**Greenhouse strawberry harvesting carrier robot**

**Who needs it and why**
- Strawberry growers with raised gutters lack pickers at peak season.
- They need a self-driving robot that picks ripe fruit with an arm and carries it in a crate.
- We are a start-up and want the first robots working with growers this season. After that we build 10 a year.

**Where it works**
- Aisles 900 mm wide. Row ends leave 1.3 m to change aisles.
- Lines cross the row ends at 1.2 m; it passes under them with the arm stowed.
- Hose couplings 60 mm high lie along the middle of the aisle.
- Ramps of 1 in 10, with a full crate. Travel at 1 m/s.
- 5 to 35 °C, mist and dripping water; no hosing down.

**What it does**
- Picks on both sides: stalks 0.85 to 1.15 m above the floor, 0.45 to 0.55 m from the aisle's centre line.
- One berry about every 8 s, without bruising.
- Carries 10 kg of fruit.
- Picks for 8 hours, then recharges within 10.
- Weighs at most 80 kg without fruit, so that two people can push it up a van's ramp.

**What it must fit**
- The growers' crate: 656 x 372 x 120 mm, lifted out by hand.
- Tool interface to ISO 9409-1-50-4-M6, rated 1.5 kg, so that growers can try other tools.
- A touch screen with a VESA 75 back.
- Our dock: two sprung contacts, one above the other, 42 mm apart, centred 235 mm above the floor, 8 A; its voltage can be set. It must also charge from a lead.

**Safety**
- It can be stopped by hand, and stops itself for a person ahead or behind.
- After a stop no drive has power, and neither robot nor arm sinks or rolls away.

## Design

**What the aisle and the load ask**

I size for the brief's limits: 80 kg plus 10 kg of fruit, or 883 N. Four wheels without springs on an uneven floor can leave half of that on one wheel, 441 N. With a friction of 0.6 that wheel also sees 265 N sideways or lengthways.

The ramp takes 88 N, and rolling about 26 N. That is 114 N x 0.1 m / 4 = 2.9 N m per wheel.

**Changing aisles in 1.3 m**

Steering only the front wheels fails. With the inner wheel at 45 degrees, the outer front wheel runs on a radius of √(1250² + 640²) = 1404 mm.

Skid steering turns on the spot, but must drag the tyres sideways: 883 x 0.6 x 0.32 = 170 N m. At 296 mm from the centre line that asks 14 N m of each wheel, and it marks the floor.

So all four wheels steer, by 90 degrees each way. The robot turns in a circle of about 1.0 m, or drives sideways into the next aisle.

Each wheel is a bought 200 mm hub motor of 8 N m with an encoder and a spring-applied brake. At 1140 deg/s it runs 2 m/s. Turning a standing tyre takes about 265 N x (20 + 9) mm = 7.7 N m; the steering motor on its 50:1 gearbox gives 15 N m.

**One leg per wheel**

A leg on the inboard side keeps the width at 698 mm. It is milled from 6061, 14 mm thick and 50 mm wide. At the cover's screw holes the stress is (265 x 142 + 441 x 63) N mm / 1370 mm³ = 48 MPa, against a yield of about 276.

The leg hangs on a stainless kingpin in two angular contact bearings, back to back, so the gearbox carries torque and no tilting. A pin in a groove stops the steering just past 95 degrees.

**A frame that bolts together**

A welded frame would need straightening, and machining afterwards where the corners and arm sit. I bolt instead: two 10 mm side frames, laser-cut as trusses, on two cross beams of 80 x 40 x 2 tube.

Where a beam passes under a side frame, its bending is 441 N x 131 mm + 265 N x 265 mm = 128 N m. With the screw holes taken off, that gives about 25 MPa. The thin wall's problem is the screw heads, so an 8 mm backing bar inside spreads them across the beam's width.

Side covers, deck and belly are 5052 sheet. The bowed nose and tail are printed in PA12: at 10 robots a year no mould pays, and a change costs only a new print.

**Crate across, arm behind**

Lengthwise, the crate would take 656 - 372 = 284 mm more of the deck's length. Behind the arm's axis only 277 mm are left, so with the screen still in front, the arm would stand off the deck. Crosswise the crate stays inside the 698 mm width. It reaches over the front steering motors, so its rails hang at 480 mm, above the motors' tops at 408. The computer and controller use the space below. The crate rests between two angle rails and lifts out upward. The folded forearm stands only 2 mm behind its rim, so it is drawn forward a little on the way.

**Reaching the stalks**

A vertical column with a flat arm would have to stand 1.15 m tall all the time, which leaves 50 mm under the lines for carriage and motor. A folding arm with six axes stows at 1.0 m and can turn its jaws between leaves.

The links are 365 and 305 mm, with the shoulder 566 mm up. With the tool level, its tips lie 280 mm beyond the wrist's pitch axis and 116 mm above it. The farthest stalk puts that axis √(270² + 468²) = 540 mm from the shoulder, of 670 available. The nearest puts it at 239 mm; the elbow folds to 183. The wrist's yaw ends 5 degrees short of facing the other row squarely, and the base makes that up.

**Torque in the arm**

Stretched level, with estimated masses, the shoulder holds 9.81 x (2.5 x 0.25 + 1.7 x 0.57 + 1.9 x 0.70 + 1.0 x 0.80 + 1.5 x 0.76) = 48 N m, and about 50 with the wrist tilted to its worst. Its reducer is rated 52, and 107 at peak. The elbow needs about 22 of 24 N m, and the wrist's pitch 5.5 of 7.8.

Each joint has a frameless motor, a 100:1 strain wave reducer and a crossed roller bearing. At the shoulder, 0.75 N m x 100 x 0.7 gives 52 N m. The brake sits on the fast shaft, where 1 N m holds about 100 at the output.

Three joint sizes cover six axes. Buying a whole arm would be quicker. I accept the work so that the arm runs straight from the battery and its brakes belong to our stop circuit. This is the project's largest development risk. Whether the first robots reach growers this season isn't shown: the joints' delivery and tests need dates, and if these fall too late, the first robots need a bought arm.

**Touching only the stalk**

Fingers round a berry bruise it. Two slim 7075 jaws on a bought 50 N gripper hold the stalk between soft 4 mm pads. A blade on one jaw passes an anvil on the other with 0.15 mm of play, after the pads have gripped. A depth camera looks over the jaws.

**Eight hours in a shallow belly**

I estimate 164 W: electronics 88, wheels and steering 34, arm 30, its brakes 8, gripper 4. Eight hours at nine tenths' use need 1458 Wh.

Iron phosphate at about 207 Wh/l would stand 134 mm high on a 300 x 175 mm base, and the side hatch is 118 high. NMC cells give 36 V x 48 Ah = 1728 Wh in 106 mm and 9 kg. The price is a shorter life, about 1000 cycles, and cells that bear less abuse, so the pack is bought to IEC 62619. It slides out sideways on a tray.

**Stopping, and the wires that do it**

Stop buttons and two lidars feed a safety relay. It opens two contactors in series and both brake rails, so every drive goes dead and the wheel and arm brakes close. The lidars hang under the ends and scan 90 mm above the floor.

A side stop next to the start button would sit 112 mm in under the crate's left edge, and from the right only the stop on the rear deck could be reached. So a stop button hangs under each of the crate's rails, its head 10 mm outside the crate and flush with the rail.

Three 2 mm leads run through the first five arm joints in a 6.5 mm bore, tied on its axis so that they only twist. Camera and gripper leads run outside and enter the upper arm on the elbow's axis.

**Building and servicing**

Frame first, then belly with its electrics, corners, nose and tail, deck and rack. The arm grows from its base outward; each joint is a cartridge that is changed whole. The battery goes in last, behind a gasketed door.

**Check against the brief**

- Aisle: met; 698 mm straight, 810 with the wheels crosswise, not counting their bumpers.
- Row ends: met; a circle of about 1.0 m, or 953 mm long when moving sideways.
- Height: met, 1000 mm folded.
- Couplings: met, 80 mm under the lidars.
- Ramp and speed: met, 2.9 of 8 N m and 2 m/s. Holding on the ramp is to be tested.
- Mass: met; 60 kg by the estimate, about 69 by adding up the pieces.
- Reach: met. 1.5 kg at the flange: met with the estimated masses. The shoulder's 50 of 52 N m and the elbow's 22 of 24 count the picking tool besides the 1.5 kg, though another tool would replace it; a long tool adds to both. The arm's pieces have still to be weighed; if they are too heavy, the links must be lightened or these reducers go up a size.
- Crate, screen and tool interfaces: met. The tool flange is turned to the standard's 63 mm; at 64, a tool that is centred on its rim would not go on. Crate load: met; each rack arm bends under about 28 N at 170 mm, and 28 x 170 / 1690 mm³ = 2.8 MPa, of about 276.
- Run time: 1555 / 164 = 9.5 h by the estimate, to be tested. With a fifth of its capacity gone, as is usual after its 1000 cycles, the pack gives only 7.6 h, so it must be replaced earlier, at 85%.
- Dock and charging: met. Two brass strips in the nose lie 42 mm apart, centred 235 mm above the floor. 48 Ah / 8 A = 6 h with the robot off, plus a slower last part; a socket in the tail takes the lead.
- Pick rate and bruising: to be tested. A 90 degree swing to the crate takes 0.75 s at full speed, so vision will set the pace.
- Mist, and 5 to 35 °C: to be tested. Doors and the arm's covers are gasketed, but a fan draws air through the belly. Its slots in the tail still need a drip baffle, the power board a coating, and the screen, which stands out from under the crate, a splash-proof version; none is in the model.
- Stops: met in the circuit, by hand from both sides and the rear, and along the aisle for a person ahead or behind; the stopping distance is to be tested. Missed when the robot drives sideways: the lidars miss a small pocket outside each tyre, so a tyre can meet a foot. Before release, each wheel needs a contact bumper that stays ahead of its tread when it is steered crosswise. Its shape, its hold on the leg and its switch in the stop circuit have to be worked out; the model doesn't have it. Sideways the controller holds the robot to 0.1 m/s. With 0.1 s to react and braking at 1 m/s², both to be tested, it runs on for 10 + 5 = 15 mm, and the bumper must give by at least that.

Two more points stay open. Without springs one wheel may lift on a bad floor; on the ramp the other three brakes must then hold 88 N x 0.1 m / 3 = 2.9 N m each, which the motor's maker has to confirm. And only the controller keeps the upper arm off the crate when the base turns far round; before release the arm needs a fixed stop, or limits in its joint boards.

design.py (build123d, millimetres) builds the pieces and their assembly, and ends with product, the parts list, where each made piece names the folder of its shop programs. Its other words: bodies: what moves as one, the first standing still; joins: how the copies of a body hold; joints: a tree, each at 0 in the pose drawn; stops: copies that meet at the end of a range; couples: gears, screws, belts and cables; rolls: how it runs on the floor; cables: drawn only; order: each copy with the way it comes from, and how far; show: about six seconds of the product at work; along: threaded on before the wire is fixed; carries: the load of its use; yearly: how many are made in a year; spec: the ratings, loads, sizes and flows of such a product; drives: what moves each axis; tools: tool points with their payload; unit: two parts of one bought reducer or screw; tolerances: datums, sizes and fits that matter, by piece. Part 1 of 5:

FILE: design.py
"""Strawberry harvesting carrier: a four-wheel-steered base with a fruit crate and a six-axis picking arm.

x runs across the row, y along it (the charging end is -y), z up. Chassis and corner pieces keep their heights above the floor.
"""
import math
from collections import defaultdict
from contextlib import contextmanager
from dataclasses import dataclass
from functools import cache

from build123d import *


# ---- Metric screws: pitch, clearance hole, cap head, its counterbore, hexagon key
PITCH = {2: 0.4, 2.5: 0.45, 3: 0.5, 4: 0.7, 5: 0.8, 6: 1.0}
CLEAR = {2: 2.4, 2.5: 2.9, 3: 3.4, 4: 4.5, 5: 5.5, 6: 6.6}
HEAD = {2: 3.8, 2.5: 4.5, 3: 5.5, 4: 7, 5: 8.5, 6: 10}
COUNTERBORE = {2.5: 4.9, 3: 5.9, 4: 7.5, 5: 9, 6: 11}  # each leaves the head at least the play that the hole leaves the shank
KEY = {2: 1.5, 2.5: 2, 3: 2.5, 4: 3, 5: 4, 6: 5}
BUTTON = {2.5: 4.7, 3: 5.7, 4: 7.6, 5: 9.5, 6: 10.5}  # ISO 7380 heads
SUNK = 2.24  # ISO 10642 head over its thread
CLINCH = {4: (5.4, 7.9), 5: (6.4, 8.7)}  # shank and body of a self-clinching nut
PLAY, TIGHT, LEAD_IN = 0.05, 0.006, 0.5  # off a pilot, on a bearing's seat (k5), chamfer at both
EDGE_BREAK = 0.25  # on the cut edges that a hand meets, where a piece is too long to tumble
LOOSE = 0.8  # round extruded sections and bought packs, and in the holes of long printed pieces
DOWEL_IN, DOWEL_HOLE, DOWEL_PRESS = 5, 6, 0.03  # how far a dowel enters each piece, the depth of its reamed hole, and the undersize of the reamer where it is pressed in
DOWEL_SLIP, DOWEL_PLACE = 0.03, 0.02  # the oversize of the reamer where the arm's dowels slide in, and the zone that holds a hole's axis where several enter together

# ---- Running gear
TRACK, WHEELBASE, WHEEL_IN = 610, 640, 9  # between the steering axes; each tyre runs a little inboard of its own
TYRE_D, TYRE_W, RIM_D, TREADS = 200, 50, 140, 26  # as new; worn and loaded, a tyre stands a few millimetres lower
AXLE_Z = TYRE_D / 2
AXLE_D, AXLE_FLATS = 14, 12
LEG_W, LEG_IN, LEG_OUT = 50, 65, 79  # the leg's faces, inboard of the steering axis
LEG_TOP, LEG_PAD, LEG_NOSE = 241, 21, 32
LEG_BEND_IN, LEG_BEND_OUT, LEG_KNEE = 65, 95, 160
AXLE_COVER_T, AXLE_COVER_TOP = 26, 156
CORNER_D, CORNER_Z0, CORNER_Z1, CORNER_SEAM = 86, 243, 287, 55
SEAM_SLOT, SEAM_SLOT_X = (22, 3, 1.5), 49  # length, width and depth of the slot beside the seam
TONGUE_L, TONGUE_H, TONGUE_WINDOW = 50, 25, 21  # the last is the half width of its window
CORE_D, CORE_PCD, CORE_DEPTH = 13, 67, 32  # holes that lighten a corner housing, under the flange of its gearbox
KINGPIN_FLANGE, KINGPIN_PILOT, KINGPIN_PCD = 48, 24, 36
STEER_BEARING = (25, 47, 12)  # a sealed 7005 pair, back to back
STEER_BEARING_Z, STEER_LIP, STEER_LIP_Z = (254, 266), 42, 251
STEER_SHAFT, STEER_KEY = 14, 5  # DIN 6885 key
GEARBOX_PCD, GEARBOX_FLANGE_Z, GEARBOX_D, GEARBOX_TOP, GEARBOX_SPIGOT = 73, 298, 62, 334, 50
DRUM_D, DRUM_Z0, DRUM_Z1, DRIVER_BOX = 85, 353, 408, 52
STEER_RATIO = 50
STOP_PIN, STOP_PIN_R, STOP_GROOVE, STEER_STOP = 6, 33, (8, 6), 95  # a pin in the leg ends the steering in a groove under the housing

# ---- Frame and covers
FRAME_X, FRAME_T, FRAME_Y, FRAME_Z0, FRAME_Z1 = 165, 10, 436, 98, 356
FRAME_OUT, FRAME_IN = FRAME_X + FRAME_T / 2, FRAME_X - FRAME_T / 2
CHORD, BAR, DIAGONAL, BAYS, BAY_END, POST_Y = 20, 12, 10, 5, 258, 35  # of the side frames' truss
HATCH_Y, HATCH_Z = 228, (FRAME_Z0 + BAR, 228)  # the opening behind each door
BELLY_Y, BELLY_SLOPE, BELLY_T = 250, 22, 2
BELLY_RISE = math.tan(math.radians(BELLY_SLOPE))
END_T = 8
BEAM_W, BEAM_H, BEAM_WALL, BEAM_Z0 = 80, 40, 2, 245
BEAM_L, BEAM_Z1 = TRACK - 2 * CORNER_SEAM, BEAM_Z0 + BEAM_H
BEAM_SCREW_Y, TONGUE_SCREW_Y = 25, 31.5  # off the beam's middle; a tongue's screws stand close to the beam's side walls
BACKING_W, BACKING_L, BACKING_T = 15, 74, 8  # flat bar inside a cross beam, under each side frame
DECK_T, DECK_X, DECK_Y = 2, 195, 462
DECK_Z = FRAME_Z1 + DECK_T
DECK_NOTCH = (50, 10)  # half width and depth, in the middle of each end
COVER_T, STANDOFF_L, COVER_KNEE = 1.5, 20, (242, 275)
BRIDGE_W, BRIDGE_T = 130, 10

# ---- Nose; the tail is the same shell
NOSE_Y, NOSE_DEPTH, NOSE_BOW, NOSE_WALL = FRAME_Y + END_T, 31, 925, 3
NOSE_HALF = [(65, 166), (81, 139), (165, 139), (179, 200), (182, 240), (204, 275), (205, 341), (184, FRAME_Z1)]
LIGHT_W, LIGHT_H, LIGHT_Z, LIGHT_T = 314, 18, 317, 2.5
PLATE_W, PLATE_H, PLATE_T, PLATE_Z = 190, 73, 12, 235
PLATE_BACK = PLATE_T - NOSE_DEPTH
WINDOW_W, WINDOW_H = 96, 66  # behind the plate
STRIP_W, STRIP_H, STRIP_T, STRIP_PITCH, STRIP_SCREW_X = 136, 16, 3, 42, 40
DRIP_GROOVE = (150, 4, 1)  # breaks the film of water between the two strips
CONTACT_D, CONTACT_FLANGE, LUG_T, SPRING_WASHER = 7, (11, 1.5), 0.8, (4.3, 9, 0.5)  # behind each of the strips' screws
SONAR_X, SONAR_Z, SONAR_D = 135, 191, 18.5
EYE_X, EYE_Z, EYE_D = 70, 299, 12
SERVICE_T, BREAKER_X, SOCKET_X, FAN_X = 3, -35, -11, 23
GX_D, GX_BORE, GX_FRONT, GX_BACK = 20, 17, 13, 13.5  # the GX20 charging socket, M20 x 1; its ends, from the panel's back
GX_FLANGE, GX_NUT, GX_PIN, GX_PCD = (24, 2.5), (23, 2), 2.5, 11

# ---- On the deck
SCREEN_W, SCREEN_H, SCREEN_T, SCREEN_TILT, SCREEN_Y, VESA = 288, 170, 13, 30, -398, 75
SCREEN_KEYS = (-106, -83, 83, 95, 106)  # sunk in its lower edge
STAND_T, STAND_W, STAND_TOE, STAND_BACK = 2, 260, -428, -270
SHELF_T, SHELF_X, SHELF_Z, SHELF_Y0, SHELF_Y1 = 2, 140, 448, -240, -40
BUTTON_D, BUTTON_PITCH, BUTTON_X, BUTTON_Y, BUTTON_Z = 22, 40, -188, -183, (374, 385, 380)  # start, pause and the left side stop's lead
BOX_X1, BOX_TOP, BOX_WALL, BOX_EAR = -143.5, 405, 3, 6
RELEASE_AT, ARM_KEY_AT, STOP_AT = (Pos(x, 390, DECK_Z) for x in (-110, 0, 110))  # the button that frees the wheels, the key that frees a joint of the arm, and the tail's stop
RACK_BAR, RACK_T, RACK_X, RACK_Z, RACK_SLOPE, RACK_KNEE = 26, 15, 335, 483, 50, 417
RACK_Y = (-297, 85)  # outer faces of the front and rear arms
FOOT_W, FOOT_L, FOOT_TOE, FOOT_H, FOOT_FLOOR = 32, 76, 8, 28, 6
RAIL_W, RAIL_H, RAIL_T = 50, 30, 3
STOP_T, STOP_W, STOP_H, STOP_IN, STOP_DROP = 2, 50, 44, 28, 25  # a side stop's bracket; its panel and axis, from the rail's outer face and underside
CRATE_W, CRATE_D, CRATE_H, CRATE_FLARE, CRATE_WALL = 656, 372, 120, 13, 2.5
CRATE_Y = sum(RACK_Y) / 2
SLOT_W, SLOT_H, SLOT_PITCH, SLOT_FIRST, SLOT_ROWS, SLOTS = 10, 29, 17.7, 59, (30, 68), 12
CLIP_AT, CLIP_REACH, CLIP_T = (-110, 100, DECK_Z), 13, 1.5  # for the tool's leads

# ---- In the belly
BATTERY, BATTERY_X, BATTERY_Y, STRAP_X, STRAP_W, STRAP_T = (300, 175, 106), 3, -100, 120, 25, 1.5
VOLTS, AMP_HOURS = 36, 48  # of the battery
FOAM_T, FOAM_SQUEEZED = 3, 2
TRAY_T, TRAY_Z, TRAY_HALF, EAR_HALF, EAR_L, PULL_H, PULL_SLOT = 2, 114, 114, 117, 110, 60, (100, 26)
RUNNER, RUNNER_Y, RUNNER_GROOVE, RUNNER_STOP = (310, 20, 25), 107, (10.5, 3), (14, 19)
LIDAR_Y, LIDAR_Z, LIDAR_HOLE, HANGER_W, HANGER_FOOT = 292, 130, 26, 70, 36
POWER_BOARD, POWER_BOARD_AT, BOARD_T, SPACER_L = (170, 100), (-68, 92), 1.6, 8
POWER_PLUGS = {"contactors": (-62, -41), "breaker": (-38, -41), "battery": (-16, -41), "dock": (30, -42), "socket": (56, -42), "chopper": (32, -2),
               "12 V": (77, -14), "24 V": (77, -1), "tool": (79, 26), "safety": (67, 40), "bus": (-80, 29), "left wheels": (-64, 40), "right wheels": (-42, 40), "arm": (-23, 40), "arm signal": (-10, 40), "arm brakes": (-3, 28),
               **{name: (12 + 13 * k, 40) for k, name in enumerate(("front left", "rear left", "front right", "rear right"))}}

# ---- Arm
BASE_Y, SHOULDER_Z = 185, 566  # behind the crate
UPPER_ARM, FOREARM, WRIST_RISE, WRIST_NECK = 365, 305, 116, 46
UPPER_ANGLE, FORE_ANGLE = 35.5, 176.3  # above +x
BASE_FOOT_D, BASE_FOOT_T, BASE_PCD, BASE_PILOT = 124, 8, 110, 80
BASE_SLOT = 5  # the foot's second dowel stands in a slot of this length, which points at the first
NECK_FLOOR = 8  # above a joint's bearing, under the heads of its output screws
CLAMP_T, CLAMP_PILOT, BOSS_H, HUB_PROUD, HUB_COLLAR = 5, 1, 6, 2, 3  # at each joint's output
CASE_DOWEL, HUB_DOWEL = 3, 4  # they clock a joint to its housing and to its link, and carry its torque
NIP, SHIM_T = 0.15, 0.15  # left open so that the screws clamp the bearing's rings; friction shim under the flexspline
WEB, REAR_T, REAR_RIM, SPLINE_LIP = 7, 8, 1, 2.5  # inside a joint
ROTOR_BEARING = (12, 21, 5)  # 6801
RETAINER_D, RETAINER_T, RETAINER_PILOT, RETAINER_PCD = 32, 3.5, 0.8, 26  # behind the front rotor bearing
SHAFT_BORE, SHAFT_FLATS, TUBE_D, TUBE_WALL, LINER_WALL, LINER_OUT = 9, 11, 8, 0.5, 0.25, 0.5
ROTOR_SEAL, TUBE_SEAL, SLEEVE_L, SEAL_HUB = (15, 19, 3), (TUBE_D, 12, 3), 4, (16, 3.5)  # they keep the grease in the reducer, outside and inside the rotor shaft
MAGNET_OVER = 1  # beyond each end of the stator's stack
BRAKE_L, BRAKE_PCD, BOARD_GAP, BUSH_L = 12, 36, 5, 3
RING_D, RING_T, RING_HUB, RING_GAP, RING_FREE = 30, 2, 3.5, 1.3, 0.5  # each encoder disc runs 0.4 over a reader 0.9 high; the motor's is glued to a gauge, free of its shoulder
TUBE_END = RING_GAP + RING_T + RING_HUB  # over the board
SPACER, ANCHOR_FOOT, ANCHOR_T, ANCHOR_ARM, ANCHOR_H = (2.7, 5), 5, 1.5, 8, 10  # sleeves round the board's screws, and the lead anchor on them
CORE_WIRE, CORE_LAY, ANCHOR_TIE = 2, 1.2, 2.5  # each of the arm's three leads, how far it lies off the joint's axis, and the width of their tie
BOARD_D, BOARD_BORE, BOARD_NOTCH, PLUG_R, PHASE_R, PHASE_STEP = 52, 10, (4.5, 9), 20.7, 22.8, 12
POWER_IN, POWER_OUT, SIGNAL_IN, SIGNAL_OUT, BRAKE_LEAD, LEAD_ANGLE = 95, 119, 149, 284, 0, 120  # degrees round the board, the last round the rear plate
XT30, XT30_POLES, XT30_MATED, GH4, GH4_MATED = (10.2, 5.2, 10.7), 5, 14.6, (4.2, 8.2, 4.2), 7.3  # AMASS XT30 and JST GH sockets, and their heights with the plug in
POWER_LEVEL, SIGNAL_LEVEL, BOW_LEVELS = 16.2, 13.5, (11.3, 21.4)  # over the board: the incoming leads, and the corners of the outgoing ones' bow
PLUG_HOLE = 11.2  # in the floor of each link and neck, for the plugs to pass
ARM_RATIO = 100
LINK_DEPTH, LINK_WALL, LINK_LEDGE, LINK_ROUND, BARREL_SINK, SHELL = 24, 3, 9, 12, 1.5, 2.5
LINK_TOP = BOSS_H + LINK_DEPTH
RIB_T, RIB_FIRST, RIB_PITCH = 3, 26, 80  # crossed ribs keep a link from twisting
BLEND, CAP_LINE, CAP_CORNER, CAP_GAP = 4, 5, 5.5, 0.3  # the neck's fillet; where a cap meets its housing
GASKET_T, GASKET_SQUEEZED, GASKET_PLAY = 2, 1.3, 0.2  # under the arm's caps and covers
CAP_SKIRT, CAP_RIM, CAP_BOSS, CAP_PAD, COVER_COLLAR = 1, 2, 10, 6, 5.4  # a skirt hides a cap's gasket; pads and collars at the screws set the squeeze
TIE_X, TIE_W = (186, 228, 250), 3.6
LEAD_EXIT, ELBOW_ARCH = 60, (135, 48)  # where the tool's leads leave the upper arm; their arch round the elbow, out from its axis and behind its cover
TOOL_D, TOOL_Z, TOOL_PILOT, TOOL_PCD = 63, 33, 31.5, 50  # ISO 9409-1-50-4-M6
BRACKET_T, TAB_T, TAB_W, CAMERA_OFF = 14, 6, 60, 74
BRACKET_Z = TOOL_Z + BRACKET_T
GRIPPER, GRIPPER_NOSE, SLIDE_H, JAW_TRAVEL = (25, 54, 89), 12, 12, 13
JAW_Z = BRACKET_Z + GRIPPER[2] + GRIPPER_NOSE + SLIDE_H
JAW_L, JAW_T, JAW_W, JAW_ROOT, ROOT_Y, FINGER_Y, PAD_L, PAD_T, BLADE_T = 66, 6, 13, 5, 1.5, 10, 24, 4, 0.8
ANVIL_T, ANVIL_GAP, SHEAR_GAP = 1, 0.5, 0.15  # the plate that the blade cuts against, its edge behind the pad's face, and the blade's play over it
BLADE_X, ANVIL_X = -JAW_T / 2 - SHEAR_GAP, JAW_T / 2 - ANVIL_T


@dataclass(frozen=True)
class Size:
    """One size of arm joint. Its z axis is the joint's."""
    name: str
    od: float  # housing
    bearing: tuple  # crossed rollers: bore, outside, width, rollers' circle
    seal: tuple  # bore, outside
    spline: tuple  # circular spline: outside, width, bolt circle, screws
    cup: tuple  # flexspline: pitch circle, length, boss, its bore, bolt circle, screws
    motor: tuple  # stack, overhang of the windings, stator bore, rotor bore
    room: float  # bore round the cup
    mount: tuple  # screw, bolt circle
    output: tuple  # screw, bolt circle
    brake: tuple  # diameter, N m
    dowels: tuple  # the flexspline's screws over which a dowel stands; uneven, so that the link fits one way only

    case = property(lambda j: j.spline[0] + 4)
    z_flange = property(lambda j: -j.bearing[2])
    z_cup = property(lambda j: j.z_flange - HUB_COLLAR)
    z_spline = property(lambda j: j.z_cup - j.cup[1])
    z_web = property(lambda j: j.z_spline - j.spline[1])
    z_motor = property(lambda j: j.z_web - WEB)
    z_stack = property(lambda j: j.z_motor - 1 - j.motor[1])
    z_rear = property(lambda j: j.z_stack - j.motor[0] - j.motor[1] - 1)
    z_brake = property(lambda j: j.z_rear - REAR_T)
    z_board = property(lambda j: j.z_brake - BRAKE_L - BOARD_GAP)
    z_ring = property(lambda j: j.z_board + RING_GAP + RING_T)
    z_end = property(lambda j: j.z_board - BOARD_T - RING_GAP - RING_T - RING_HUB)


LARGE = Size("Large", 88, (40, 65, 10, 52), (50, 58), (70, 7.5, 62, 12), (50.8, 21.3, 32, 16, 24, 8), (10, 5, 51, 40), 55, (3, 80), (4, 32), (52, 1.0), (0, 3, 5))
MEDIUM = Size("Medium", 78, (30, 55, 10, 42), (40, 47), (60, 6.5, 54, 12), (43.2, 21.4, 27.2, 11, 19, 6), (10, 4.5, 43, 33), 47, (3, 70), (4, 22), (42, 0.45), (0, 2))
SMALL = Size("Small", 66, (25, 41, 8, 33), (30, 37), (50, 6, 44, 6), (35.6, 18.5, 23, 11, 17, 6), (8, 4, 35, 26), 38, (2.5, 59.5), (3, 18), (42, 0.45), (0,))


@dataclass(frozen=True)
class Elbow:
    """An L-shaped housing, in the frame of the joint that it holds; its neck points along +x to the joint before."""
    joint: Size
    neck_d: float
    neck_l: float  # axis to the bearing of the joint before
    neck_z: float
    cap_z: float  # where the cap begins
    back: float  # end of the metal
    crown: float  # end of the cap
    cavity: float


SHOULDER = Elbow(LARGE, 80, 58, -56, -26, -104, -122, 60)
PITCH_WRIST = Elbow(SMALL, 60, WRIST_NECK, WRIST_NECK - WRIST_RISE, -45, -102, -108, 44)
ROLL_WRIST = Elbow(SMALL, 60, WRIST_NECK, -54, -29, -98, -110, 44)


@dataclass(frozen=True)
class Link:
    """A hollow link along x, in the frame of the joint that drives it; the next joint stands in a barrel on its back."""
    length: float
    root_r: float
    tip_r: float
    driven_by: Size
    carries: Size
    offset: float  # back face to the next joint's bearing
    cover_h: float
    cover_r: float
    screws: tuple  # of the cover, on each side of the centre line


UPPER = Link(UPPER_ARM, 46, 42, LARGE, MEDIUM, 110, 18, 14, ((-10, 36), (102, 36), (215, 35), (305, 34), (UPPER_ARM + 32, 20)))
FORE = Link(FOREARM, 42, 36, MEDIUM, SMALL, 62, 25, 20, ((-2, 33), (96, 31), (230, 28), (FOREARM + 23, 21.5)))

# ======================================================================== features

UP, DOWN = (Align.CENTER, Align.CENTER, Align.MIN), (Align.CENTER, Align.CENTER, Align.MAX)
PX, NX, PY, NY, PZ, NZ = (1, 0, 0), (-1, 0, 0), (0, 1, 0), (0, -1, 0), (0, 0, 1), (0, 0, -1)
SIDES = (-1, 1)
HERE, FLIP = Location(), Rot(180, 0, 0)
NOSE_NESTED, COVER_NESTED = Rot(0, 0, 45), Rot(0, 45, 0)
ADD, CUT, KEEP = Mode.ADD, Mode.SUBTRACT, Mode.INTERSECT


def spot(x, y, z, way=PZ):
    """A place on a face; its z axis points out of the material."""
    return Location(Plane((x, y, z), z_dir=way))


def ring(pcd, count, z, start=0, way=PZ):
    return [Rot(0, 0, start + 360 * k / count) * spot(pcd / 2, 0, z, way) for k in range(count)]


def moved(places, by):
    """The same places, further out along their own axes."""
    return [p * Pos(0, 0, by) for p in places]


def within(frame, places):
    return [frame * p for p in places]


def mirrored(half):
    return [*half, *((-u, v) for u, v in reversed(half))]


def block(x0, x1, y0, y1, z0, z1, mode=ADD):
    with Locations(((x0 + x1) / 2, (y0 + y1) / 2, (z0 + z1) / 2)):
        Box(abs(x1 - x0), abs(y1 - y0), abs(z1 - z0), mode=mode)


def drill(places, d, depth):
    with Locations(*places):
        Cylinder(d / 2, depth, align=DOWN, mode=CUT)


def boss(places, d, height):
    with Locations(*places):
        Cylinder(d / 2, height, align=UP)


def tap(places, m, reach):
    """Blind threads for screws that enter by reach."""
    drill(places, m, math.ceil(reach + 3.5 * PITCH[m]))


def counterbore(seats, m, grip, head, more=0):
    """Clearance holes below the seats, room for the heads above them."""
    drill(seats, CLEAR[m] + more, grip)
    drill(moved(seats, head), COUNTERBORE[m] + more, head)


def countersink(places, m, depth):
    drill(places, CLEAR[m], depth)
    top, low = SUNK * m / 2, CLEAR[m] / 2
    with Locations(*moved(places, 0.5)):
        Cone(low, top + 0.5, top + 0.5 - low, align=DOWN, mode=CUT)


def turned(*corners, mode=ADD):
    """Revolves an outline of (diameter, z) or (diameter, z, chamfer) about z."""
    at = [Vector(c[0] / 2, c[1]) for c in corners]
    points = []
    for k, corner in enumerate(corners):
        near = (at[k - 1], at[(k + 1) % len(at)])
        points += [at[k] + (n - at[k]).normalized() * corner[2] for n in near] if len(corner) > 2 else [at[k]]
    with BuildSketch(Plane.XZ) as section:
        Polygon(*[(p.X, p.Y) for p in points], align=None)
    revolve(section.sketch, Axis.Z, mode=mode)


def outline(plane, points, radius=0):
    """A polygon on a plane, with rounded corners."""
    with BuildSketch(plane) as shape:
        with BuildLine():
            Polyline(*points, close=True)
        make_face()
        if radius:
            fillet(shape.vertices(), radius)
    return shape.sketch


def through(sketch, mode=CUT):
    extrude(sketch, 1000, both=True, mode=mode)


def folded(plane, line, thickness, width):
    """A sheet bent along its centre line, with an inside radius of one thickness."""
    at, radius = [Vector(*p) for p in line], 1.5 * thickness
    ways = [(b - a).normalized() for a, b in zip(at, at[1:])]
    with BuildSketch(plane) as section:
        with BuildLine():
            ends = []
            for side in SIDES:
                off = [Vector(-w.Y, w.X) * side * thickness / 2 for w in ways]
                start = last = at[0] + off[0]
                for k in range(1, len(ways)):
                    back = radius * math.tan(math.radians(ways[k - 1].get_angle(ways[k])) / 2)
                    enter, leave = at[k] - ways[k - 1] * back + off[k - 1], at[k] + ways[k] * back + off[k]
                    Line(last, enter)
                    TangentArc(enter, leave, tangent=ways[k - 1])
                    last = leave
                Line(last, at[-1] + off[-1])
                ends.append((start, at[-1] + off[-1]))
            for a, b in zip(*ends):
                Line(a, b)
        make_face()
    extrude(section.sketch, width / 2, both=True)


def break_edges(thickness):
    """Chamfers all that is cut in a sheet so far, on both of its faces."""
    rim = [face for face in faces() if any(abs(e.length - thickness) < 1e-3 for e in face.edges())]
    chamfer([e for face in rim for e in face.edges() if abs(e.length - thickness) > 1e-3], EDGE_BREAK)


def nested(part, turn):
    """A long printed piece, laid across the diagonal of the powder bed."""
    with BuildPart() as lying:
        add(part.solid().transform_shape(Matrix(turn.wrapped.Transformation())))
    return lying.part


# ======================================================================== standard parts


def hexagon(across, z, height, mode=ADD):
    with BuildSketch(Plane.XY.offset(z)) as shape:
        RegularPolygon(across / 2, 6, major_radius=False)
    extrude(shape.sketch, height, mode=mode)


@cache
def make_cap_screw(m, length):
    with BuildPart() as screw:
        turned((0, -length), (m, -length, 0.1 * m), (m, 0), (HEAD[m], 0), (HEAD[m], m, 0.1 * m), (0, m))
        hexagon(KEY[m], m, -0.55 * m, CUT)
    return screw.part


@cache
def make_button_screw(m, length):
    with BuildPart() as screw:
        turned((0, -length), (m, -length, 0.1 * m), (m, 0), (BUTTON[m], 0), (BUTTON[m], 0.1 * m), (0.8 * BUTTON[m], 0.35 * m), (0.45 * BUTTON[m], 0.55 * m), (0, 0.55 * m))
        hexagon(0.6 * m, m, -0.85 * m, CUT)
    return screw.part


@cache
def make_countersunk_screw(m, length):
    with BuildPart() as screw:
        turned((0, -length), (m, -length, 0.1 * m), (m, (1 - SUNK) * m / 2), (SUNK * m, 0), (0, 0))
        hexagon(0.6 * m, 0, -0.45 * m, CUT)
    return screw.part


@cache
def make_set_screw(m, length):
    with BuildPart() as screw:
        turned((0, -length), (m, -length, 0.1 * m), (m, 0), (0, 0))
        hexagon(m / 2, 0, -0.6 * m, CUT)
    return screw.part


@cache
def make_nut(m, across, height):
    with BuildPart() as nut:
        hexagon(across, 0, height)
        Hole(m / 2)
    return nut.part


@cache
def make_clinch_nut(m):
    shank, body = CLINCH[m]
    with BuildPart() as nut:
        turned((m, -0.9), (shank, -0.9), (shank, 0), (body, 0), (body, 2), (m, 2))
    return nut.part


@cache
def make_sleeve(bore, outside, length):
    """Washers, spacers and magnet rings."""
    with BuildPart() as sleeve:
        turned((bore, 0), (outside, 0), (outside, length), (bore, length))
    return sleeve.part


@cache
def make_dowel(d, length):
    with BuildPart() as pin:
        turned((0, 0), (d, 0, 0.1 * d), (d, length, 0.1 * d), (0, length))
    return pin.part


@cache
def make_inner_ring(bore, outside, width):
    """Of a sealed ball bearing."""
    land = bore + 0.32 * (outside - bore)
    with BuildPart() as race:
        turned((bore, 0, 0.3), (land, 0), (land, 0.3 * width), (land - 0.15 * width, width / 2), (land, 0.7 * width), (land, width), (bore, width, 0.3))
    return race.part


@cache
def make_outer_ring(bore, outside, width):
    """With its balls and seals as one ridge."""
    land, lip = bore + 0.32 * (outside - bore) + 0.05, outside - 0.3 * (outside - bore)
    with BuildPart() as race:
        turned((land, 0.3), (lip, 0.3), (lip, 0), (outside, 0, 0.3), (outside, width, 0.3), (lip, width), (lip, width - 0.3), (land, width - 0.3),
               (land, 0.7 * width), (land - 0.15 * width, width / 2), (land, 0.3 * width))
    return race.part


def grommet_bores(leads, pcd):
    return ring(pcd, leads, 0, 90)


@cache
def make_grommet(hole, bore, flange, lip, panel, leads=1, pcd=0):
    """Pushed in from outside, until its cone springs out behind the panel."""
    with BuildPart() as grommet:
        turned((0, lip), (flange, lip, 0.6), (flange, 0), (hole, 0), (hole, -panel), (hole + 1.4, -panel), (hole - 1, -panel - lip), (0, -panel - lip))
        drill(moved(grommet_bores(leads, pcd), lip), bore, panel + 2 * lip)
    return grommet.part


GLAND_D = 16


@cache
def make_gland():
    """M16 x 1.5, in two halves that close round the lead behind its plug; its cap squeezes a seal onto the lead."""
    with BuildPart() as gland:
        turned((0, -8), (GLAND_D, -8, 0.5), (GLAND_D, 0), (19, 0), (19, 19, 3), (0, 19))
        hexagon(20, 0, 4)
        hexagon(20, 6, 8)
        Hole(2.55)
    return gland.part


@cache
def make_lead_clip():
    """Presses two leads onto the deck."""
    with BuildPart() as clip:
        block(-5.7, 5.7, -6, 6, 0, 5.6)
        block(0, CLIP_REACH + 6, -6, 6, 0, CLIP_T)
        block(-4.2, 4.2, -6, 6, 0, 4.1, CUT)
        drill([spot(CLIP_REACH, 0, CLIP_T)], CLEAR[4], CLIP_T)
    return clip.part


@cache
def make_standoff():
    with BuildPart() as post:
        hexagon(7, 0, STANDOFF_L)
        Cylinder(2, 8, align=DOWN)
        drill([Pos(0, 0, STANDOFF_L)], 4, 10)
    return post.part


@cache
def make_ring_terminal():
    with BuildPart() as lug:
        Cylinder(4, LUG_T, align=UP)
        block(0, 9, -2.5, 2.5, 0, LUG_T)
        boss([spot(8, 0, 2.2, PX)], 4.4, 8)
        Hole(2.15)
    return lug.part


# ======================================================================== frame and covers

ENDS = (Location(), Rot(0, 0, 180))  # nose and tail; also the right and the left side
NOSE_AT = Pos(0, -NOSE_Y, 0)
FRAME_END_Z = FRAME_Z0 + (FRAME_Y - BELLY_Y) * BELLY_RISE
SLOPE_Y = 400


def both_frames(places):
    return [Pos(s * FRAME_X, 0, 0) * p for s in SIDES for p in places]


def on_slope(y):
    return spot(0, y, FRAME_Z0 + (abs(y) - BELLY_Y) * BELLY_RISE, (0, math.copysign(BELLY_RISE, y), -1))


# Screws into a side frame, in that frame's coordinates
BEAM_SCREWS = [spot(0, s * WHEELBASE / 2 + t * BEAM_SCREW_Y, BEAM_Z1, NZ) for s in SIDES for t in SIDES]
END_SCREW_Z = (215, 335)
BELLY_SCREWS = [spot(0, y, FRAME_Z0, NZ) for y in (-240, -115, POST_Y, 135, 240)] + [on_slope(SLOPE_Y)]
BOW_SCREWS = [on_slope(y) for y in (-271, -SLOPE_Y)]
DECK_SCREWS = [spot(0, y, FRAME_Z1) for y in (-251, 20, 260, 380)]
SHELF_SCREWS = [spot(0, y, FRAME_Z1) for y in (-112, -55)]
FOOT_HOLES = (25, 62)  # from the rack arm's face
FOOT_SCREWS = [spot(0, y + s * d, FRAME_Z1) for y, s in zip(RACK_Y, SIDES) for d in FOOT_HOLES]
BRIDGE_SCREWS = [(y, FRAME_Z1 - BRIDGE_T / 2) for y in (-50, 0, 50)]
COVER_SCREWS = [(s * SLOPE_Y, 185) for s in SIDES]
DOOR_SCREWS = [(y, z + s * BAR / 2) for y in (-210, -70, 70, 210) for z, s in zip(HATCH_Z, SIDES)]
STANDOFFS = [(s * y, 343) for s in SIDES for y in (120, SLOPE_Y)]
STEER_LEAD_Z, WHEEL_LEAD_Z, LEAD_HOLE, SMALL_LEAD_HOLE = 320, 212, 20, 16  # the leads' plugs pass these holes
COVER_GROMMETS = [spot(FRAME_OUT + STANDOFF_L + COVER_T, s * WHEELBASE / 2, STEER_LEAD_Z, PX) for s in SIDES]
COVER_GLANDS = [spot(FRAME_OUT + COVER_T, s * WHEELBASE / 2, WHEEL_LEAD_Z, PX) for s in SIDES]
# Screws into an end plate, in its coordinates: it lies from y = 0 to END_T
NOSE_SCREWS = [spot(s * 96, -23, z, NY) for s in SIDES for z in (180, 283)]
EAR_SCREWS = [spot(s * 195, -5, 318, NY) for s in SIDES]
PLATE_SCREWS = [spot(s * 57, PLATE_BACK, PLATE_Z, NY) for s in SIDES]
END_SCREWS = [spot(s * FRAME_X, 0, z, NY) for s in SIDES for z in END_SCREW_Z]
EDGE_SCREWS = [spot(s * x, END_T / 2, FRAME_Z1) for s in SIDES for x in (69, 160)]
# Screws into a corner housing's tongue, in the corner's coordinates: +x is inboard
TONGUE_W = BEAM_W - 2 * BEAM_WALL - LOOSE
TONGUE_SCREWS = [spot(CORNER_SEAM + x, s * TONGUE_SCREW_Y, BEAM_Z0, NZ) for x in (12, 38) for s in SIDES]
FLANK_SCREW = {s: spot(CORNER_SEAM + 22, s * (TONGUE_W / 2 + BEAM_WALL), BEAM_Z0 + BEAM_H / 2, (0, s, 0)) for s in SIDES}
BASE_SCREWS = ring(BASE_PCD, 4, 0, 45)
BASE_DOWELS = ring(BASE_PCD, 4, 0)[:2]
BASE_SLOT_AT = BASE_DOWELS[1] * Rot(0, 0, 45)


def side_outline(drop=0):
    return mirrored([(BELLY_Y, FRAME_Z0 - drop), (FRAME_Y, FRAME_END_Z - drop), (FRAME_Y, FRAME_Z1)])


def across(points, x):
    return [spot(x, y, z, PX) for y, z in points]


def window(plane, u0, u1, z0, z1, radius=6):
    through(outline(plane, [(u0, z0), (u1, z0), (u1, z1), (u0, z1)], radius))


@cache
def make_side_frame():
    """A Warren truss over the hatch, notched from below for the cross beams."""
    low, high, bay = HATCH_Z[1] + BAR, FRAME_Z1 - CHORD, 2 * BAY_END / (BAYS + 1)
    with BuildPart() as frame:
        extrude(outline(Plane.YZ, side_outline(), 2), FRAME_T / 2, both=True)
        for k in range(BAYS):
            y, (base, apex) = (k - (BAYS - 1) / 2) * bay, ((high, low), (low, high))[k % 2]
            through(outline(Plane.YZ, [(y - bay + DIAGONAL, base), (y + bay - DIAGONAL, base), (y, apex)], 6))
        for s in SIDES:
            axle = s * WHEELBASE / 2
            block(-FRAME_T, FRAME_T, axle - BEAM_W / 2 - 1, axle + BEAM_W / 2 + 1, 0, BEAM_Z1, CUT)
            window(Plane.YZ, POST_Y + s * BAR / 2, s * BAY_END, *HATCH_Z)
            window(Plane.YZ, s * 373, s * 418, 196, high)
            for y0, y1 in ((BAY_END + BAR, abs(axle) - LEAD_HOLE), (abs(axle) + LEAD_HOLE, 373 - DIAGONAL)):
                window(Plane.YZ, s * y0, s * y1, BEAM_Z1 + CHORD + 3, high)
            through(outline(Plane.YZ, [(s * (BAY_END - bay + DIAGONAL), low), (s * BAY_END, low), (s * BAY_END, high - DIAGONAL)], 6))
            drill(across([(axle, STEER_LEAD_Z)], FRAME_T), LEAD_HOLE, 2 * FRAME_T)
            tap([spot(0, s * FRAME_Y, z, (0, s, 0)) for z in END_SCREW_Z], 5, 12)
        tap(BEAM_SCREWS + FOOT_SCREWS, 5, 14)
        tap(BELLY_SCREWS + BOW_SCREWS + DECK_SCREWS + SHELF_SCREWS, 4, 12)
        drill(across([(BASE_Y + y, z) for y, z in BRIDGE_SCREWS], FRAME_T), CLEAR[5], 2 * FRAME_T)
        drill(across(COVER_SCREWS + DOOR_SCREWS + STANDOFFS, FRAME_T), 4, 2 * FRAME_T)
    return frame.part


def on_back(places):
    """Where screws that come from the front meet the end plate."""
    return [spot(p.position.X, 0, p.position.Z, NY) for p in places]


def rectangle(w, h, z):
    return mirrored([(w / 2, z - h / 2), (w / 2, z + h / 2)])


@cache
def make_end_plate():
    """The white truss behind the nose."""
    with BuildPart() as plate:
        extrude(outline(Plane.XZ, mirrored(NOSE_HALF), 6), END_T, dir=PY)
        break_edges(END_T)
        through(outline(Plane.XZ, rectangle(WINDOW_W, WINDOW_H, PLATE_Z), 4))
        through(outline(Plane.XZ, rectangle(168, 56, 307), 8))
        window(Plane.XZ, -84, 84, 177, 191)
        for s in SIDES:
            window(Plane.XZ, s * 67, s * 98, 202, 268)
            window(Plane.XZ, s * 163, s * 185, 268, 324)
            through(outline(Plane.XZ, [(s * 108, 160), (s * 153, 160), (s * 153, 300)], 7))
            through(outline(Plane.XZ, [(s * 108, 205), (s * 150, 337), (s * 108, 337)], 7))
        drill(END_SCREWS, CLEAR[5], END_T)
        drill(on_back(NOSE_SCREWS + PLATE_SCREWS), 5, END_T)
        drill(on_back(EAR_SCREWS), 3, END_T)
        tap(EDGE_SCREWS, 4, 10)
    return plate.part


@cache
def make_cross_beam():
    """The front one. Screws draw each tongue against its floor and its outer wall; the section's tolerance goes to the other two."""
    with BuildPart() as beam:
        with Locations((0, LOOSE / 2, BEAM_Z0 + BEAM_H / 2)):
            Box(BEAM_L, BEAM_W, BEAM_H)
            Box(BEAM_L, BEAM_W - 2 * BEAM_WALL, BEAM_H - 2 * BEAM_WALL, mode=CUT)
        screws = within(Pos(0, WHEELBASE / 2, 0), both_frames(BEAM_SCREWS[:2]))
        drill(moved(screws, BEAM_WALL), CLEAR[5], BEAM_WALL)
        drill(moved(screws, BEAM_H), 10, BEAM_WALL)  # the screws and their key pass the lower wall
        for side, s in zip(ENDS, SIDES):
            drill(within(side * Pos(-TRACK / 2, 0, 0), [*TONGUE_SCREWS, FLANK_SCREW[s]]), CLEAR[6], BEAM_WALL)
    return beam.part


@cache
def make_backing_bar():
    """Presses the whole width of a cross beam's top wall onto the side frame, so that the wheel's pull goes straight into the beam's side walls."""
    with BuildPart() as bar:
        Box(BACKING_W, BACKING_L, BACKING_T, align=DOWN)
        drill([Pos(0, s * BEAM_SCREW_Y, 0) for s in SIDES], CLEAR[5], BACKING_T)
    return bar.part


@cache
def make_arm_bridge():
    """Carries the arm between the side frames."""
    with BuildPart() as bridge:
        block(-FRAME_IN, FRAME_IN, -BRIDGE_W / 2, BRIDGE_W / 2, FRAME_Z1 - BRIDGE_T, FRAME_Z1)
        drill([Pos(0, 0, FRAME_Z1)], 50, BRIDGE_T)
        drill(within(Pos(0, 0, FRAME_Z1), BASE_SCREWS), 6, BRIDGE_T)
        drill(within(Pos(0, 0, FRAME_Z1), BASE_DOWELS), HUB_DOWEL - DOWEL_PRESS, BRIDGE_T)
        for side in ENDS:
            through(side * outline(Plane.XY, [(62, -42), (138, -42), (138, 42), (62, 42)], 12))
            tap(within(side, across(BRIDGE_SCREWS, FRAME_IN)), 5, 10)
    return bridge.part


SOCKET_PITCH, SOCKET_DEPTH, SOCKET = 12, 4, 10


@dataclass(frozen=True)
class Unit:
    """A bought electronic box, held by M4 screws from below."""
    size: tuple
    at: tuple  # of each copy: x, y, z, and its tilt about x
    fins: int = 0
    sockets: int = 2
    facing: tuple = PZ  # the way its sockets face

    def socket(self, k):
        """The floor of a round, keyed socket."""
        w, d, h = self.size
        row = min(self.sockets, (w - 2) // SOCKET_PITCH)
        x, y = (k % row - (row - 1) / 2) * SOCKET_PITCH, d / 2 - 7 - k // row * SOCKET_PITCH
        return spot(x, *{PZ: (y, h - SOCKET_DEPTH), PY: (d / 2 - SOCKET_DEPTH, max(7, h - 20)), NZ: (0, SOCKET_DEPTH)}[self.facing], self.facing)

    @property
    def places(self):
        return [Pos(x, y, z) * Rot(tilt, 0, 0) for x, y, z, tilt in self.at]

    @property
    def screws(self):
        return [spot(s * (self.size[0] / 2 - 8), s * (self.size[1] / 2 - 8), 0, NZ) for s in SIDES]

    @property
    def screws_placed(self):
        return [at * p for at in self.places for p in self.screws]


WHEEL_DRIVER = Unit((90, 140, 32), tuple((s * 98, *tuple(on_slope(326).position)[1:], BELLY_SLOPE) for s in SIDES), 8, 4)
CONVERTER = Unit((74, 54, 32), ((-110, 190, FRAME_Z0, 0),), 7, 5)
TOOL_CONVERTER = Unit((74, 54, 32), ((-28, 190, FRAME_Z0, 0),), 7, 5)
CONTACTOR = Unit((56, 44, 58), ((55, 60, FRAME_Z0, 0), (120, 60, FRAME_Z0, 0)), 0, 3)
SAFETY_RELAY = Unit((76, 56, 60), ((110, 122, FRAME_Z0, 0),), 0, 15)
CHOPPER = Unit((100, 60, 32), ((90, 195, FRAME_Z0, 0),), 10, 2)
CONTROLLER = Unit((220, 170, 70), ((0, -145, DECK_Z, 0),), 0, 17, PY)
COMPUTER = Unit((142, 110, 28), ((-5, -110, SHELF_Z, 0),), 17, 8, PY)
ROUTER = Unit((58, 90, 22), ((102, -115, SHELF_Z, 0),), 6, 2, PY)
LIDAR = Unit((60, 60, 30), tuple((0, s * LIDAR_Y, LIDAR_Z, 180) for s in SIDES), 0, 2, NZ)
BELLY_UNITS = {"Wheel driver": WHEEL_DRIVER, "Converter 12 V": CONVERTER, "Converter 24 V": TOOL_CONVERTER, "Contactor": CONTACTOR, "Safety relay": SAFETY_RELAY, "Brake chopper": CHOPPER}
BOARD_HOLES = [spot(s * (POWER_BOARD[0] / 2 - 5), t * (POWER_BOARD[1] / 2 - 5), 0) for s in (-1, 0, 1) for t in SIDES]
BOARD_POSTS = within(Pos(*POWER_BOARD_AT, FRAME_Z0), BOARD_HOLES)
TRAY_AT = Pos(0, BATTERY_Y, TRAY_Z + TRAY_T)
BATTERY_AT = TRAY_AT * Pos(BATTERY_X, 0, 0)
STRAP_FOOT = BATTERY[1] / 2 + 11.5
STRAP_SCREWS = [spot(BATTERY_X + s * STRAP_X, t * STRAP_FOOT, 0) for s in SIDES for t in SIDES]


@cache
def make_unit(unit):
    w, d, h = unit.size
    with BuildSketch() as keyed:
        Circle(SOCKET / 2)
        with Locations((SOCKET / 2, 0)):
            Rectangle(2, 2, mode=CUT)
    with BuildPart() as box:
        Box(w, d, h, align=UP)
        fillet(box.edges().filter_by(Axis.Z), 3)
        if unit.fins:
            with Locations((0, -14, h)):
                with GridLocations(w / unit.fins, 0, unit.fins - 1, 1):
                    Box(0.55 * w / unit.fins, d, 0.55 * h, align=DOWN, mode=CUT)
        for k in range(unit.sockets):
            extrude(unit.socket(k) * keyed.sketch, SOCKET_DEPTH, mode=CUT)
        drill(unit.screws, 4, 8)
        if unit is LIDAR:
            turned((0, h), (54, h), (50, h + 20, 3), (0, h + 20))
        if unit is ROUTER:  # its aerial
            boss([spot(w / 2, 0, 7, PX)], 6, 6)
            boss([spot(w / 2 + 6, 0, 2)], 8, 30)
    return box.part


BATTERY_PLUG = spot(POWER_BOARD_AT[0] + POWER_PLUGS["battery"][0] - BATTERY_X, BATTERY[1] / 2 + 14, BATTERY[2] - 26, PY)


@cache
def make_battery():
    w, d, h = BATTERY
    x, y, z = BATTERY_PLUG.position
    with BuildPart() as pack:
        Box(w, d, h, align=UP)
        fillet(pack.edges().filter_by(Axis.X).group_by(Axis.Z)[-1], 4)
        with Locations((0, 0, h)):  # ribs on the lid keep it under the straps
            for s in SIDES:
                with GridLocations(2 * (STRAP_X + s * (STRAP_W / 2 + 2 + LOOSE)), 0, 2, 1):
                    Box(4, d - 20, FOAM_SQUEEZED + STRAP_T, align=UP)
        block(x - 12, x + 12, d / 2, y, z - 8, z + 8)  # keyed two-pole socket
    return pack.part


STRAP_Y, STRAP_Z = BATTERY[1] / 2 + LOOSE + STRAP_T / 2, BATTERY[2] + FOAM_SQUEEZED
STRAP_LINE = mirrored([(STRAP_FOOT + 6.5, STRAP_T / 2), (STRAP_Y, STRAP_T / 2), (STRAP_Y, STRAP_Z + STRAP_T / 2)])


@cache
def make_battery_pad():
    """Drawn at its free thickness; the strap squeezes it by a third."""
    with BuildPart() as pad:
        with Locations((0, 0, STRAP_Z)):
            Box(STRAP_W, BATTERY[1] - 35, FOAM_T, align=DOWN)
    return pad.part


@cache
def make_battery_strap():
    with BuildPart() as strap:
        folded(Plane.YZ, STRAP_LINE, STRAP_T, STRAP_W)
        drill([spot(0, s * STRAP_FOOT, STRAP_T) for s in SIDES], CLEAR[4], STRAP_T)
    return strap.part


@cache
def make_power_board():
    with BuildPart() as board:
        Box(*POWER_BOARD, BOARD_T, align=UP)
        drill(moved(BOARD_HOLES, BOARD_T), 3.2, BOARD_T)
    return board.part


BELLY_KNEE = (BELLY_Y + BELLY_T / 2 * math.tan(math.radians(BELLY_SLOPE / 2)), FRAME_Z0 - BELLY_T / 2)
BELLY_LINE = [(0.5 - BELLY_Y, BELLY_KNEE[1]), BELLY_KNEE, (FRAME_Y - 1, BELLY_KNEE[1] + (FRAME_Y - 1 - BELLY_KNEE[0]) * BELLY_RISE)]
BELLY_W = 2 * FRAME_OUT - 0.6
BOW_AT = Pos(0, -BELLY_Y, FRAME_Z0) * Rot(-BELLY_SLOPE, 0, 0)
SLOPE_RUN = math.cos(math.radians(BELLY_SLOPE))
HANGER_KNEE = -BELLY_Y - (LIDAR_Z + BELLY_T / 2 - FRAME_Z0 - BELLY_T / 2 / SLOPE_RUN) / BELLY_RISE
HANGER_LINE = [(HANGER_W / 2 - LIDAR_Y, LIDAR_Z + BELLY_T / 2), (HANGER_KNEE, LIDAR_Z + BELLY_T / 2), (HANGER_KNEE - HANGER_FOOT, LIDAR_Z + BELLY_T / 2 + HANGER_FOOT * BELLY_RISE)]
HANGER_SCREWS = [Pos(s * 22, 0, 0) * on_slope(HANGER_KNEE - 0.6 * HANGER_FOOT) for s in SIDES]

COVER_X, DOOR_X = FRAME_OUT + STANDOFF_L, FRAME_OUT + COVER_T
RUNNERS = [Pos(0, BATTERY_Y, FRAME_Z0) * end * Pos(0, RUNNER_Y, 0) for end in ENDS]
RUNNER_SCREWS = [spot(x, RUNNER[1] / 2, 0, NZ) for x in (-135, 0, 135)]

RUNNER_STOPS = [spot(s * RUNNER[0] / 2, *RUNNER_STOP, (s, 0, 0)) for s in SIDES]
SLIT = (50, 4)  # of drains and air inlets; too narrow for a finger


def slits(places):
    with BuildSketch() as shape:
        with Locations(*places):
            SlotOverall(*SLIT)
    through(shape.sketch)


def lidar_window(slope):
    """In a sheet that rises from the belly's knee along the plane's -y."""
    middle, half = (BELLY_Y - LIDAR_Y) / SLOPE_RUN, LIDAR.size[0] / 2 + 3
    window(slope, -half, half, middle - half / SLOPE_RUN, middle + half / SLOPE_RUN, 3)


@cache
def make_belly_pan():
    """Carries the power electrics, the battery's runners and the rear lidar, and drains at both ends."""
    with BuildPart() as pan:
        folded(Plane.YZ, BELLY_LINE, BELLY_T, BELLY_W)
        lidar_window(Plane(ENDS[1] * BOW_AT))
        slits([(x, s * (BELLY_Y - 12)) for x in (-110, 0, 110) for s in SIDES])
        break_edges(BELLY_T)
        drill(moved(both_frames(BELLY_SCREWS), BELLY_T), CLEAR[4], BELLY_T)
        drill(moved([p for unit in BELLY_UNITS.values() for p in unit.screws_placed] + [at * p for at in RUNNERS for p in RUNNER_SCREWS], BELLY_T), CLEAR[4], BELLY_T)
        drill(BOARD_POSTS, CLEAR[3], BELLY_T)
        drill(moved(within(ENDS[1], HANGER_SCREWS), BELLY_T), CLEAR[4], BELLY_T)
    return pan.part


@cache
def make_tray_runner():
    """Its groove carries the tray and keeps it level when it is drawn out."""
    length, w, h = RUNNER
    with BuildPart() as runner:
        block(-length / 2, length / 2, 0, w, 0, h)
        block(-length, length, 0, RUNNER_GROOVE[0], TRAY_Z - FRAME_Z0, TRAY_Z - FRAME_Z0 + RUNNER_GROOVE[1], CUT)
        tap(RUNNER_SCREWS + RUNNER_STOPS, 4, 11)
    return runner.part


TRAY_LINE = [(TRAY_T / 2 - DOOR_X, PULL_H), (TRAY_T / 2 - DOOR_X, -TRAY_T / 2), (RUNNER[0] / 2, -TRAY_T / 2)]


@cache
def make_battery_tray():
    """A drawer behind the left door, whose foam presses on its pull lip. Its ears meet a washer at each end of the runners."""
    with BuildPart() as tray:
        folded(Plane.XZ, TRAY_LINE, TRAY_T, 2 * EAR_HALF)
        for s in SIDES:
            block(-2 * DOOR_X, RUNNER[0] / 2 - EAR_L, s * TRAY_HALF, s * 2 * EAR_HALF, -PULL_H, 2 * PULL_H, CUT)
        with BuildSketch(Plane.YZ) as grip:
            with Locations((0, PULL_H - PULL_SLOT[1])):
                SlotOverall(*PULL_SLOT)
        through(grip.sketch)
        window(Plane.XY, BATTERY_X - STRAP_X + STRAP_W, BATTERY_X + STRAP_X - STRAP_W, 25 - BATTERY[1] / 2, BATTERY[1] / 2 - 25, 12)
        drill(STRAP_SCREWS, CLINCH[4][0], TRAY_T)
    return tray.part


@cache
def make_lidar_hanger():
    """Holds a lidar upside down, in the window of the bow plate or of the belly pan."""
    with BuildPart() as hanger:
        folded(Plane.YZ, HANGER_LINE, BELLY_T, HANGER_W)
        drill(moved(within(LIDAR.places[0], LIDAR.screws), BELLY_T), CLEAR[4], BELLY_T)
        drill(LIDAR.places[:1], LIDAR_HOLE, BELLY_T)
        drill(HANGER_SCREWS, CLINCH[4][0], BELLY_T)
    return hanger.part


@cache
def make_bow_plate():
    """Closes the slope ahead of the battery; the fan in the tail draws its air through it."""
    length = (FRAME_Y - BELLY_Y - 2) / SLOPE_RUN
    with BuildPart() as plate:
        block(-BELLY_W / 2, BELLY_W / 2, -length, -1, -BELLY_T, 0)
        lidar_window(Plane.XY)
        slits([(s * 100, 12 * k - length / 2) for s in SIDES for k in range(-3, 4)])
        break_edges(BELLY_T)
        drill(within(BOW_AT.inverse(), moved(both_frames(BOW_SCREWS) + HANGER_SCREWS, BELLY_T)), CLEAR[4], BELLY_T)
    return plate.part


COVER_LINE = [(FRAME_OUT + COVER_T / 2, FRAME_Z0 - BELLY_T), (FRAME_OUT + COVER_T / 2, COVER_KNEE[0]), (COVER_X + COVER_T / 2, COVER_KNEE[1]), (COVER_X + COVER_T / 2, FRAME_Z1 - 0.5)]
DOOR_FACE = DOOR_X + FOAM_SQUEEZED + COVER_T


def door_outline(x, lap):
    return outline(Plane.YZ.offset(x), mirrored([(HATCH_Y + lap, HATCH_Z[0] - lap), (HATCH_Y + lap, HATCH_Z[1] + lap)]), 6)


@cache
def make_side_door():
    """Opens the way to the battery, the fuses and the plugs."""
    with BuildPart() as door:
        extrude(door_outline(DOOR_FACE, BAR), COVER_T, dir=NX)
        break_edges(COVER_T)
        drill(across(DOOR_SCREWS, DOOR_FACE), CLEAR[4], COVER_T)
    return door.part


@cache
def make_door_gasket():
    """Closed-cell foam, drawn at its free thickness; the door squeezes it by a third."""
    with BuildPart() as gasket:
        extrude(door_outline(DOOR_FACE - COVER_T, BAR), FOAM_T, dir=NX)
        drill(across(DOOR_SCREWS, DOOR_FACE - COVER_T), CLEAR[4], FOAM_T)
    return gasket.part


@cache
def make_side_cover():
    """Follows the nose's outline."""
    with BuildPart() as cover:
        folded(Plane.XZ, COVER_LINE, COVER_T, 2 * FRAME_Y - 1)
        through(outline(Plane.YZ, side_outline(BELLY_T)), KEEP)
        break_edges(COVER_T)
        lean = STANDOFF_L / (COVER_KNEE[1] - COVER_KNEE[0])
        for s in SIDES:  # the cross beams pass; the lower edge is square to the slope
            gap = [(FRAME_OUT, BEAM_Z0), (COVER_X + 5, BEAM_Z0 - (STANDOFF_L + 5) * lean), (COVER_X + 5, BEAM_Z1 + 1), (FRAME_OUT, BEAM_Z1 + 1)]
            extrude(outline(Plane.XZ.offset(s * WHEELBASE / 2), gap), BEAM_W / 2 + 1.5, both=True, mode=CUT)
        drill(COVER_GROMMETS, LEAD_HOLE, COVER_T)
        drill(COVER_GLANDS, GLAND_D + 0.3, COVER_T)
        through(door_outline(0, 0))
        drill(across(COVER_SCREWS + DOOR_SCREWS, DOOR_X) + across(STANDOFFS, COVER_X + COVER_T), CLEAR[4], COVER_T)
    return cover.part


STAND_SCREWS = [spot(s * 116, STAND_TOE + 10, DECK_Z) for s in SIDES]
CLIP_SCREW = Pos(*CLIP_AT) * Pos(CLIP_REACH, 0, 0)
DECK_GROMMETS, GROMMET_LEADS = [spot(x, -5, DECK_Z) for x in (-60, 0, 60)], (6, 12)  # each is full, with six leads on this circle; none is over the power board
LEAD_GROMMETS = TOOL_GROMMET, STATE_GROMMET, STOP_GROMMET = spot(CLIP_AT[0] - 2, 10, DECK_Z), spot(96, -5, DECK_Z), spot(130, -5, DECK_Z)


@cache
def make_deck():
    with BuildPart() as deck:
        with BuildSketch(Plane.XY.offset(FRAME_Z1)):
            Rectangle(2 * DECK_X, 2 * DECK_Y)
            for s in SIDES:  # both ends are bowed like the nose
                with Locations((0, s * (DECK_Y - 2 * NOSE_BOW))):
                    Circle(2 * NOSE_BOW, mode=KEEP)
            fillet([v for v in vertices() if abs(v.X) > DECK_X - 1], 16)
        extrude(amount=DECK_T)
        for end in ENDS:
            half, depth = DECK_NOTCH
            through(end * outline(Plane.XY, mirrored([(half + 2 * depth, -DECK_Y - depth), (half, depth - DECK_Y)]), 3))
        break_edges(DECK_T)
        edges = [end * NOSE_AT * p for end in ENDS for p in EDGE_SCREWS]
        drill(moved(both_frames(DECK_SCREWS + SHELF_SCREWS) + edges, DECK_T), CLEAR[4], DECK_T)
        drill(moved(CONTROLLER.screws_placed, DECK_T), CLEAR[4], DECK_T)
        drill(moved(both_frames(FOOT_SCREWS), DECK_T), CLEAR[5], DECK_T)
        drill(STAND_SCREWS, CLINCH[5][0], DECK_T)
        drill([CLIP_SCREW], CLINCH[4][0], DECK_T)
        drill(DECK_GROMMETS, LEAD_HOLE, DECK_T)
        drill(LEAD_GROMMETS, SMALL_LEAD_HOLE, DECK_T)
        drill([STOP_AT, RELEASE_AT, ARM_KEY_AT], BUTTON_D + 0.5, DECK_T)
        drill(within(Pos(0, BASE_Y, DECK_Z), BASE_DOWELS), CLEAR[5], DECK_T)
        drill(within(Pos(0, BASE_Y, DECK_Z), BASE_SCREWS), CLEAR[6], DECK_T)
        drill([Pos(0, BASE_Y, DECK_Z)], BASE_PILOT + LOOSE, DECK_T)
    return deck.part


# ======================================================================== nose and tail


def bow(inset):
    """All that lies behind the nose's front face, set back by inset."""
    with BuildPart(mode=Mode.PRIVATE) as behind:
        with BuildSketch():
            with Locations((0, NOSE_BOW - NOSE_DEPTH)):
                Circle(NOSE_BOW - inset)
            Rectangle(TRACK, 4 * NOSE_DEPTH, mode=KEEP)
        extrude(amount=DRUM_Z1)
    return behind.part


def nose_y(x):
    return NOSE_BOW - NOSE_DEPTH - math.sqrt(NOSE_BOW ** 2 - x ** 2)


def plate_outline(grow=0):
    w, h = PLATE_W / 2 + grow, PLATE_H / 2 + grow
    return outline(Plane.XZ.offset(-PLATE_BACK), mirrored([(w - 20, PLATE_Z - h), (w, PLATE_Z - h + 5), (w, PLATE_Z + h)]), 4 + grow)


def light_band(w, h, front, back):
    with BuildPart(mode=Mode.PRIVATE) as band:
        block(-w / 2, w / 2, -2 * NOSE_DEPTH, 0, LIGHT_Z - h / 2, LIGHT_Z + h / 2)
        add(bow(front), mode=KEEP)
        add(bow(back), mode=CUT)
    return band.part


SONARS = [spot(s * SONAR_X, nose_y(SONAR_X) + 1.5, SONAR_Z, NY) for s in SIDES]
EYES = [spot(s * EYE_X, nose_y(EYE_X) + 2, EYE_Z, NY) for s in SIDES]
LED_W, LED_H, LED_FLOOR = 300, 8, 7


@cache
def make_nose_panel():
    with BuildPart() as room:
        extrude(offset(outline(Plane.XZ, mirrored(NOSE_HALF), 6), -NOSE_WALL, mode=Mode.PRIVATE), 2 * NOSE_DEPTH, dir=NY)
        for places, d in ((NOSE_SCREWS + PLATE_SCREWS, 15), (EAR_SCREWS, 16)):  # a boss behind each screw
            drill(moved(on_back(places), 2 * NOSE_DEPTH), d, 2 * NOSE_DEPTH)
        add(bow(NOSE_WALL), mode=KEEP)
        extrude(plate_outline(NOSE_WALL + 2).moved(Pos(0, NOSE_WALL, 0)), NOSE_DEPTH, dir=NY, mode=CUT)
        add(light_band(LIGHT_W + 6, LIGHT_H + 6, 1, LED_FLOOR + 2), mode=CUT)
        drill(moved(SONARS, 10), SONAR_D + 7, 18)
        drill(moved(EYES, 10), EYE_D + 5, 18)
    with BuildPart() as nose:
        extrude(outline(Plane.XZ, mirrored(NOSE_HALF), 6), 2 * NOSE_DEPTH, dir=NY)
        add(bow(0), mode=KEEP)
        fillet(nose.faces().sort_by(SortBy.AREA)[-1].edges(), 2.5)
        add(room.part, mode=CUT)
        extrude(plate_outline(2), NOSE_DEPTH, dir=NY, mode=CUT)
        through(outline(Plane.XZ, rectangle(WINDOW_W, WINDOW_H, PLATE_Z), 4))
        add(light_band(LIGHT_W + 2 * LOOSE, LIGHT_H + LOOSE, -1, LIGHT_T), mode=CUT)
        add(light_band(LED_W + 4, LED_H + 2, 1, LED_FLOOR), mode=CUT)
        drill([spot(-60, -NOSE_DEPTH, LIGHT_Z, NY)], 5, NOSE_DEPTH)  # the light's lead
        for s in SIDES:  # a seam runs on from each edge of the light
            add(light_band(TRACK, 1, -1, 0.8).moved(Pos(0, 0, s * (LIGHT_H + LOOSE) / 2)), mode=CUT)
        drill(NOSE_SCREWS + PLATE_SCREWS, CLEAR[5] + LOOSE, NOSE_DEPTH)
        drill(moved(NOSE_SCREWS, 10), BUTTON[5] + 2 * LOOSE, 10)
        counterbore(EAR_SCREWS, 3, 10, 10, LOOSE)
        drill(moved(SONARS, 10), SONAR_D + 3, 10)
        drill(SONARS, SONAR_D + 0.2, 9)
        drill(moved(EYES, 10), EYE_D + 0.2, 16)
        drill(EYES, 6, 10)
    return nested(nose.part, NOSE_NESTED)


@cache
def make_light_strip():
    with BuildPart() as diffuser:
        add(light_band(LIGHT_W, LIGHT_H, 0, LIGHT_T))
    return diffuser.part
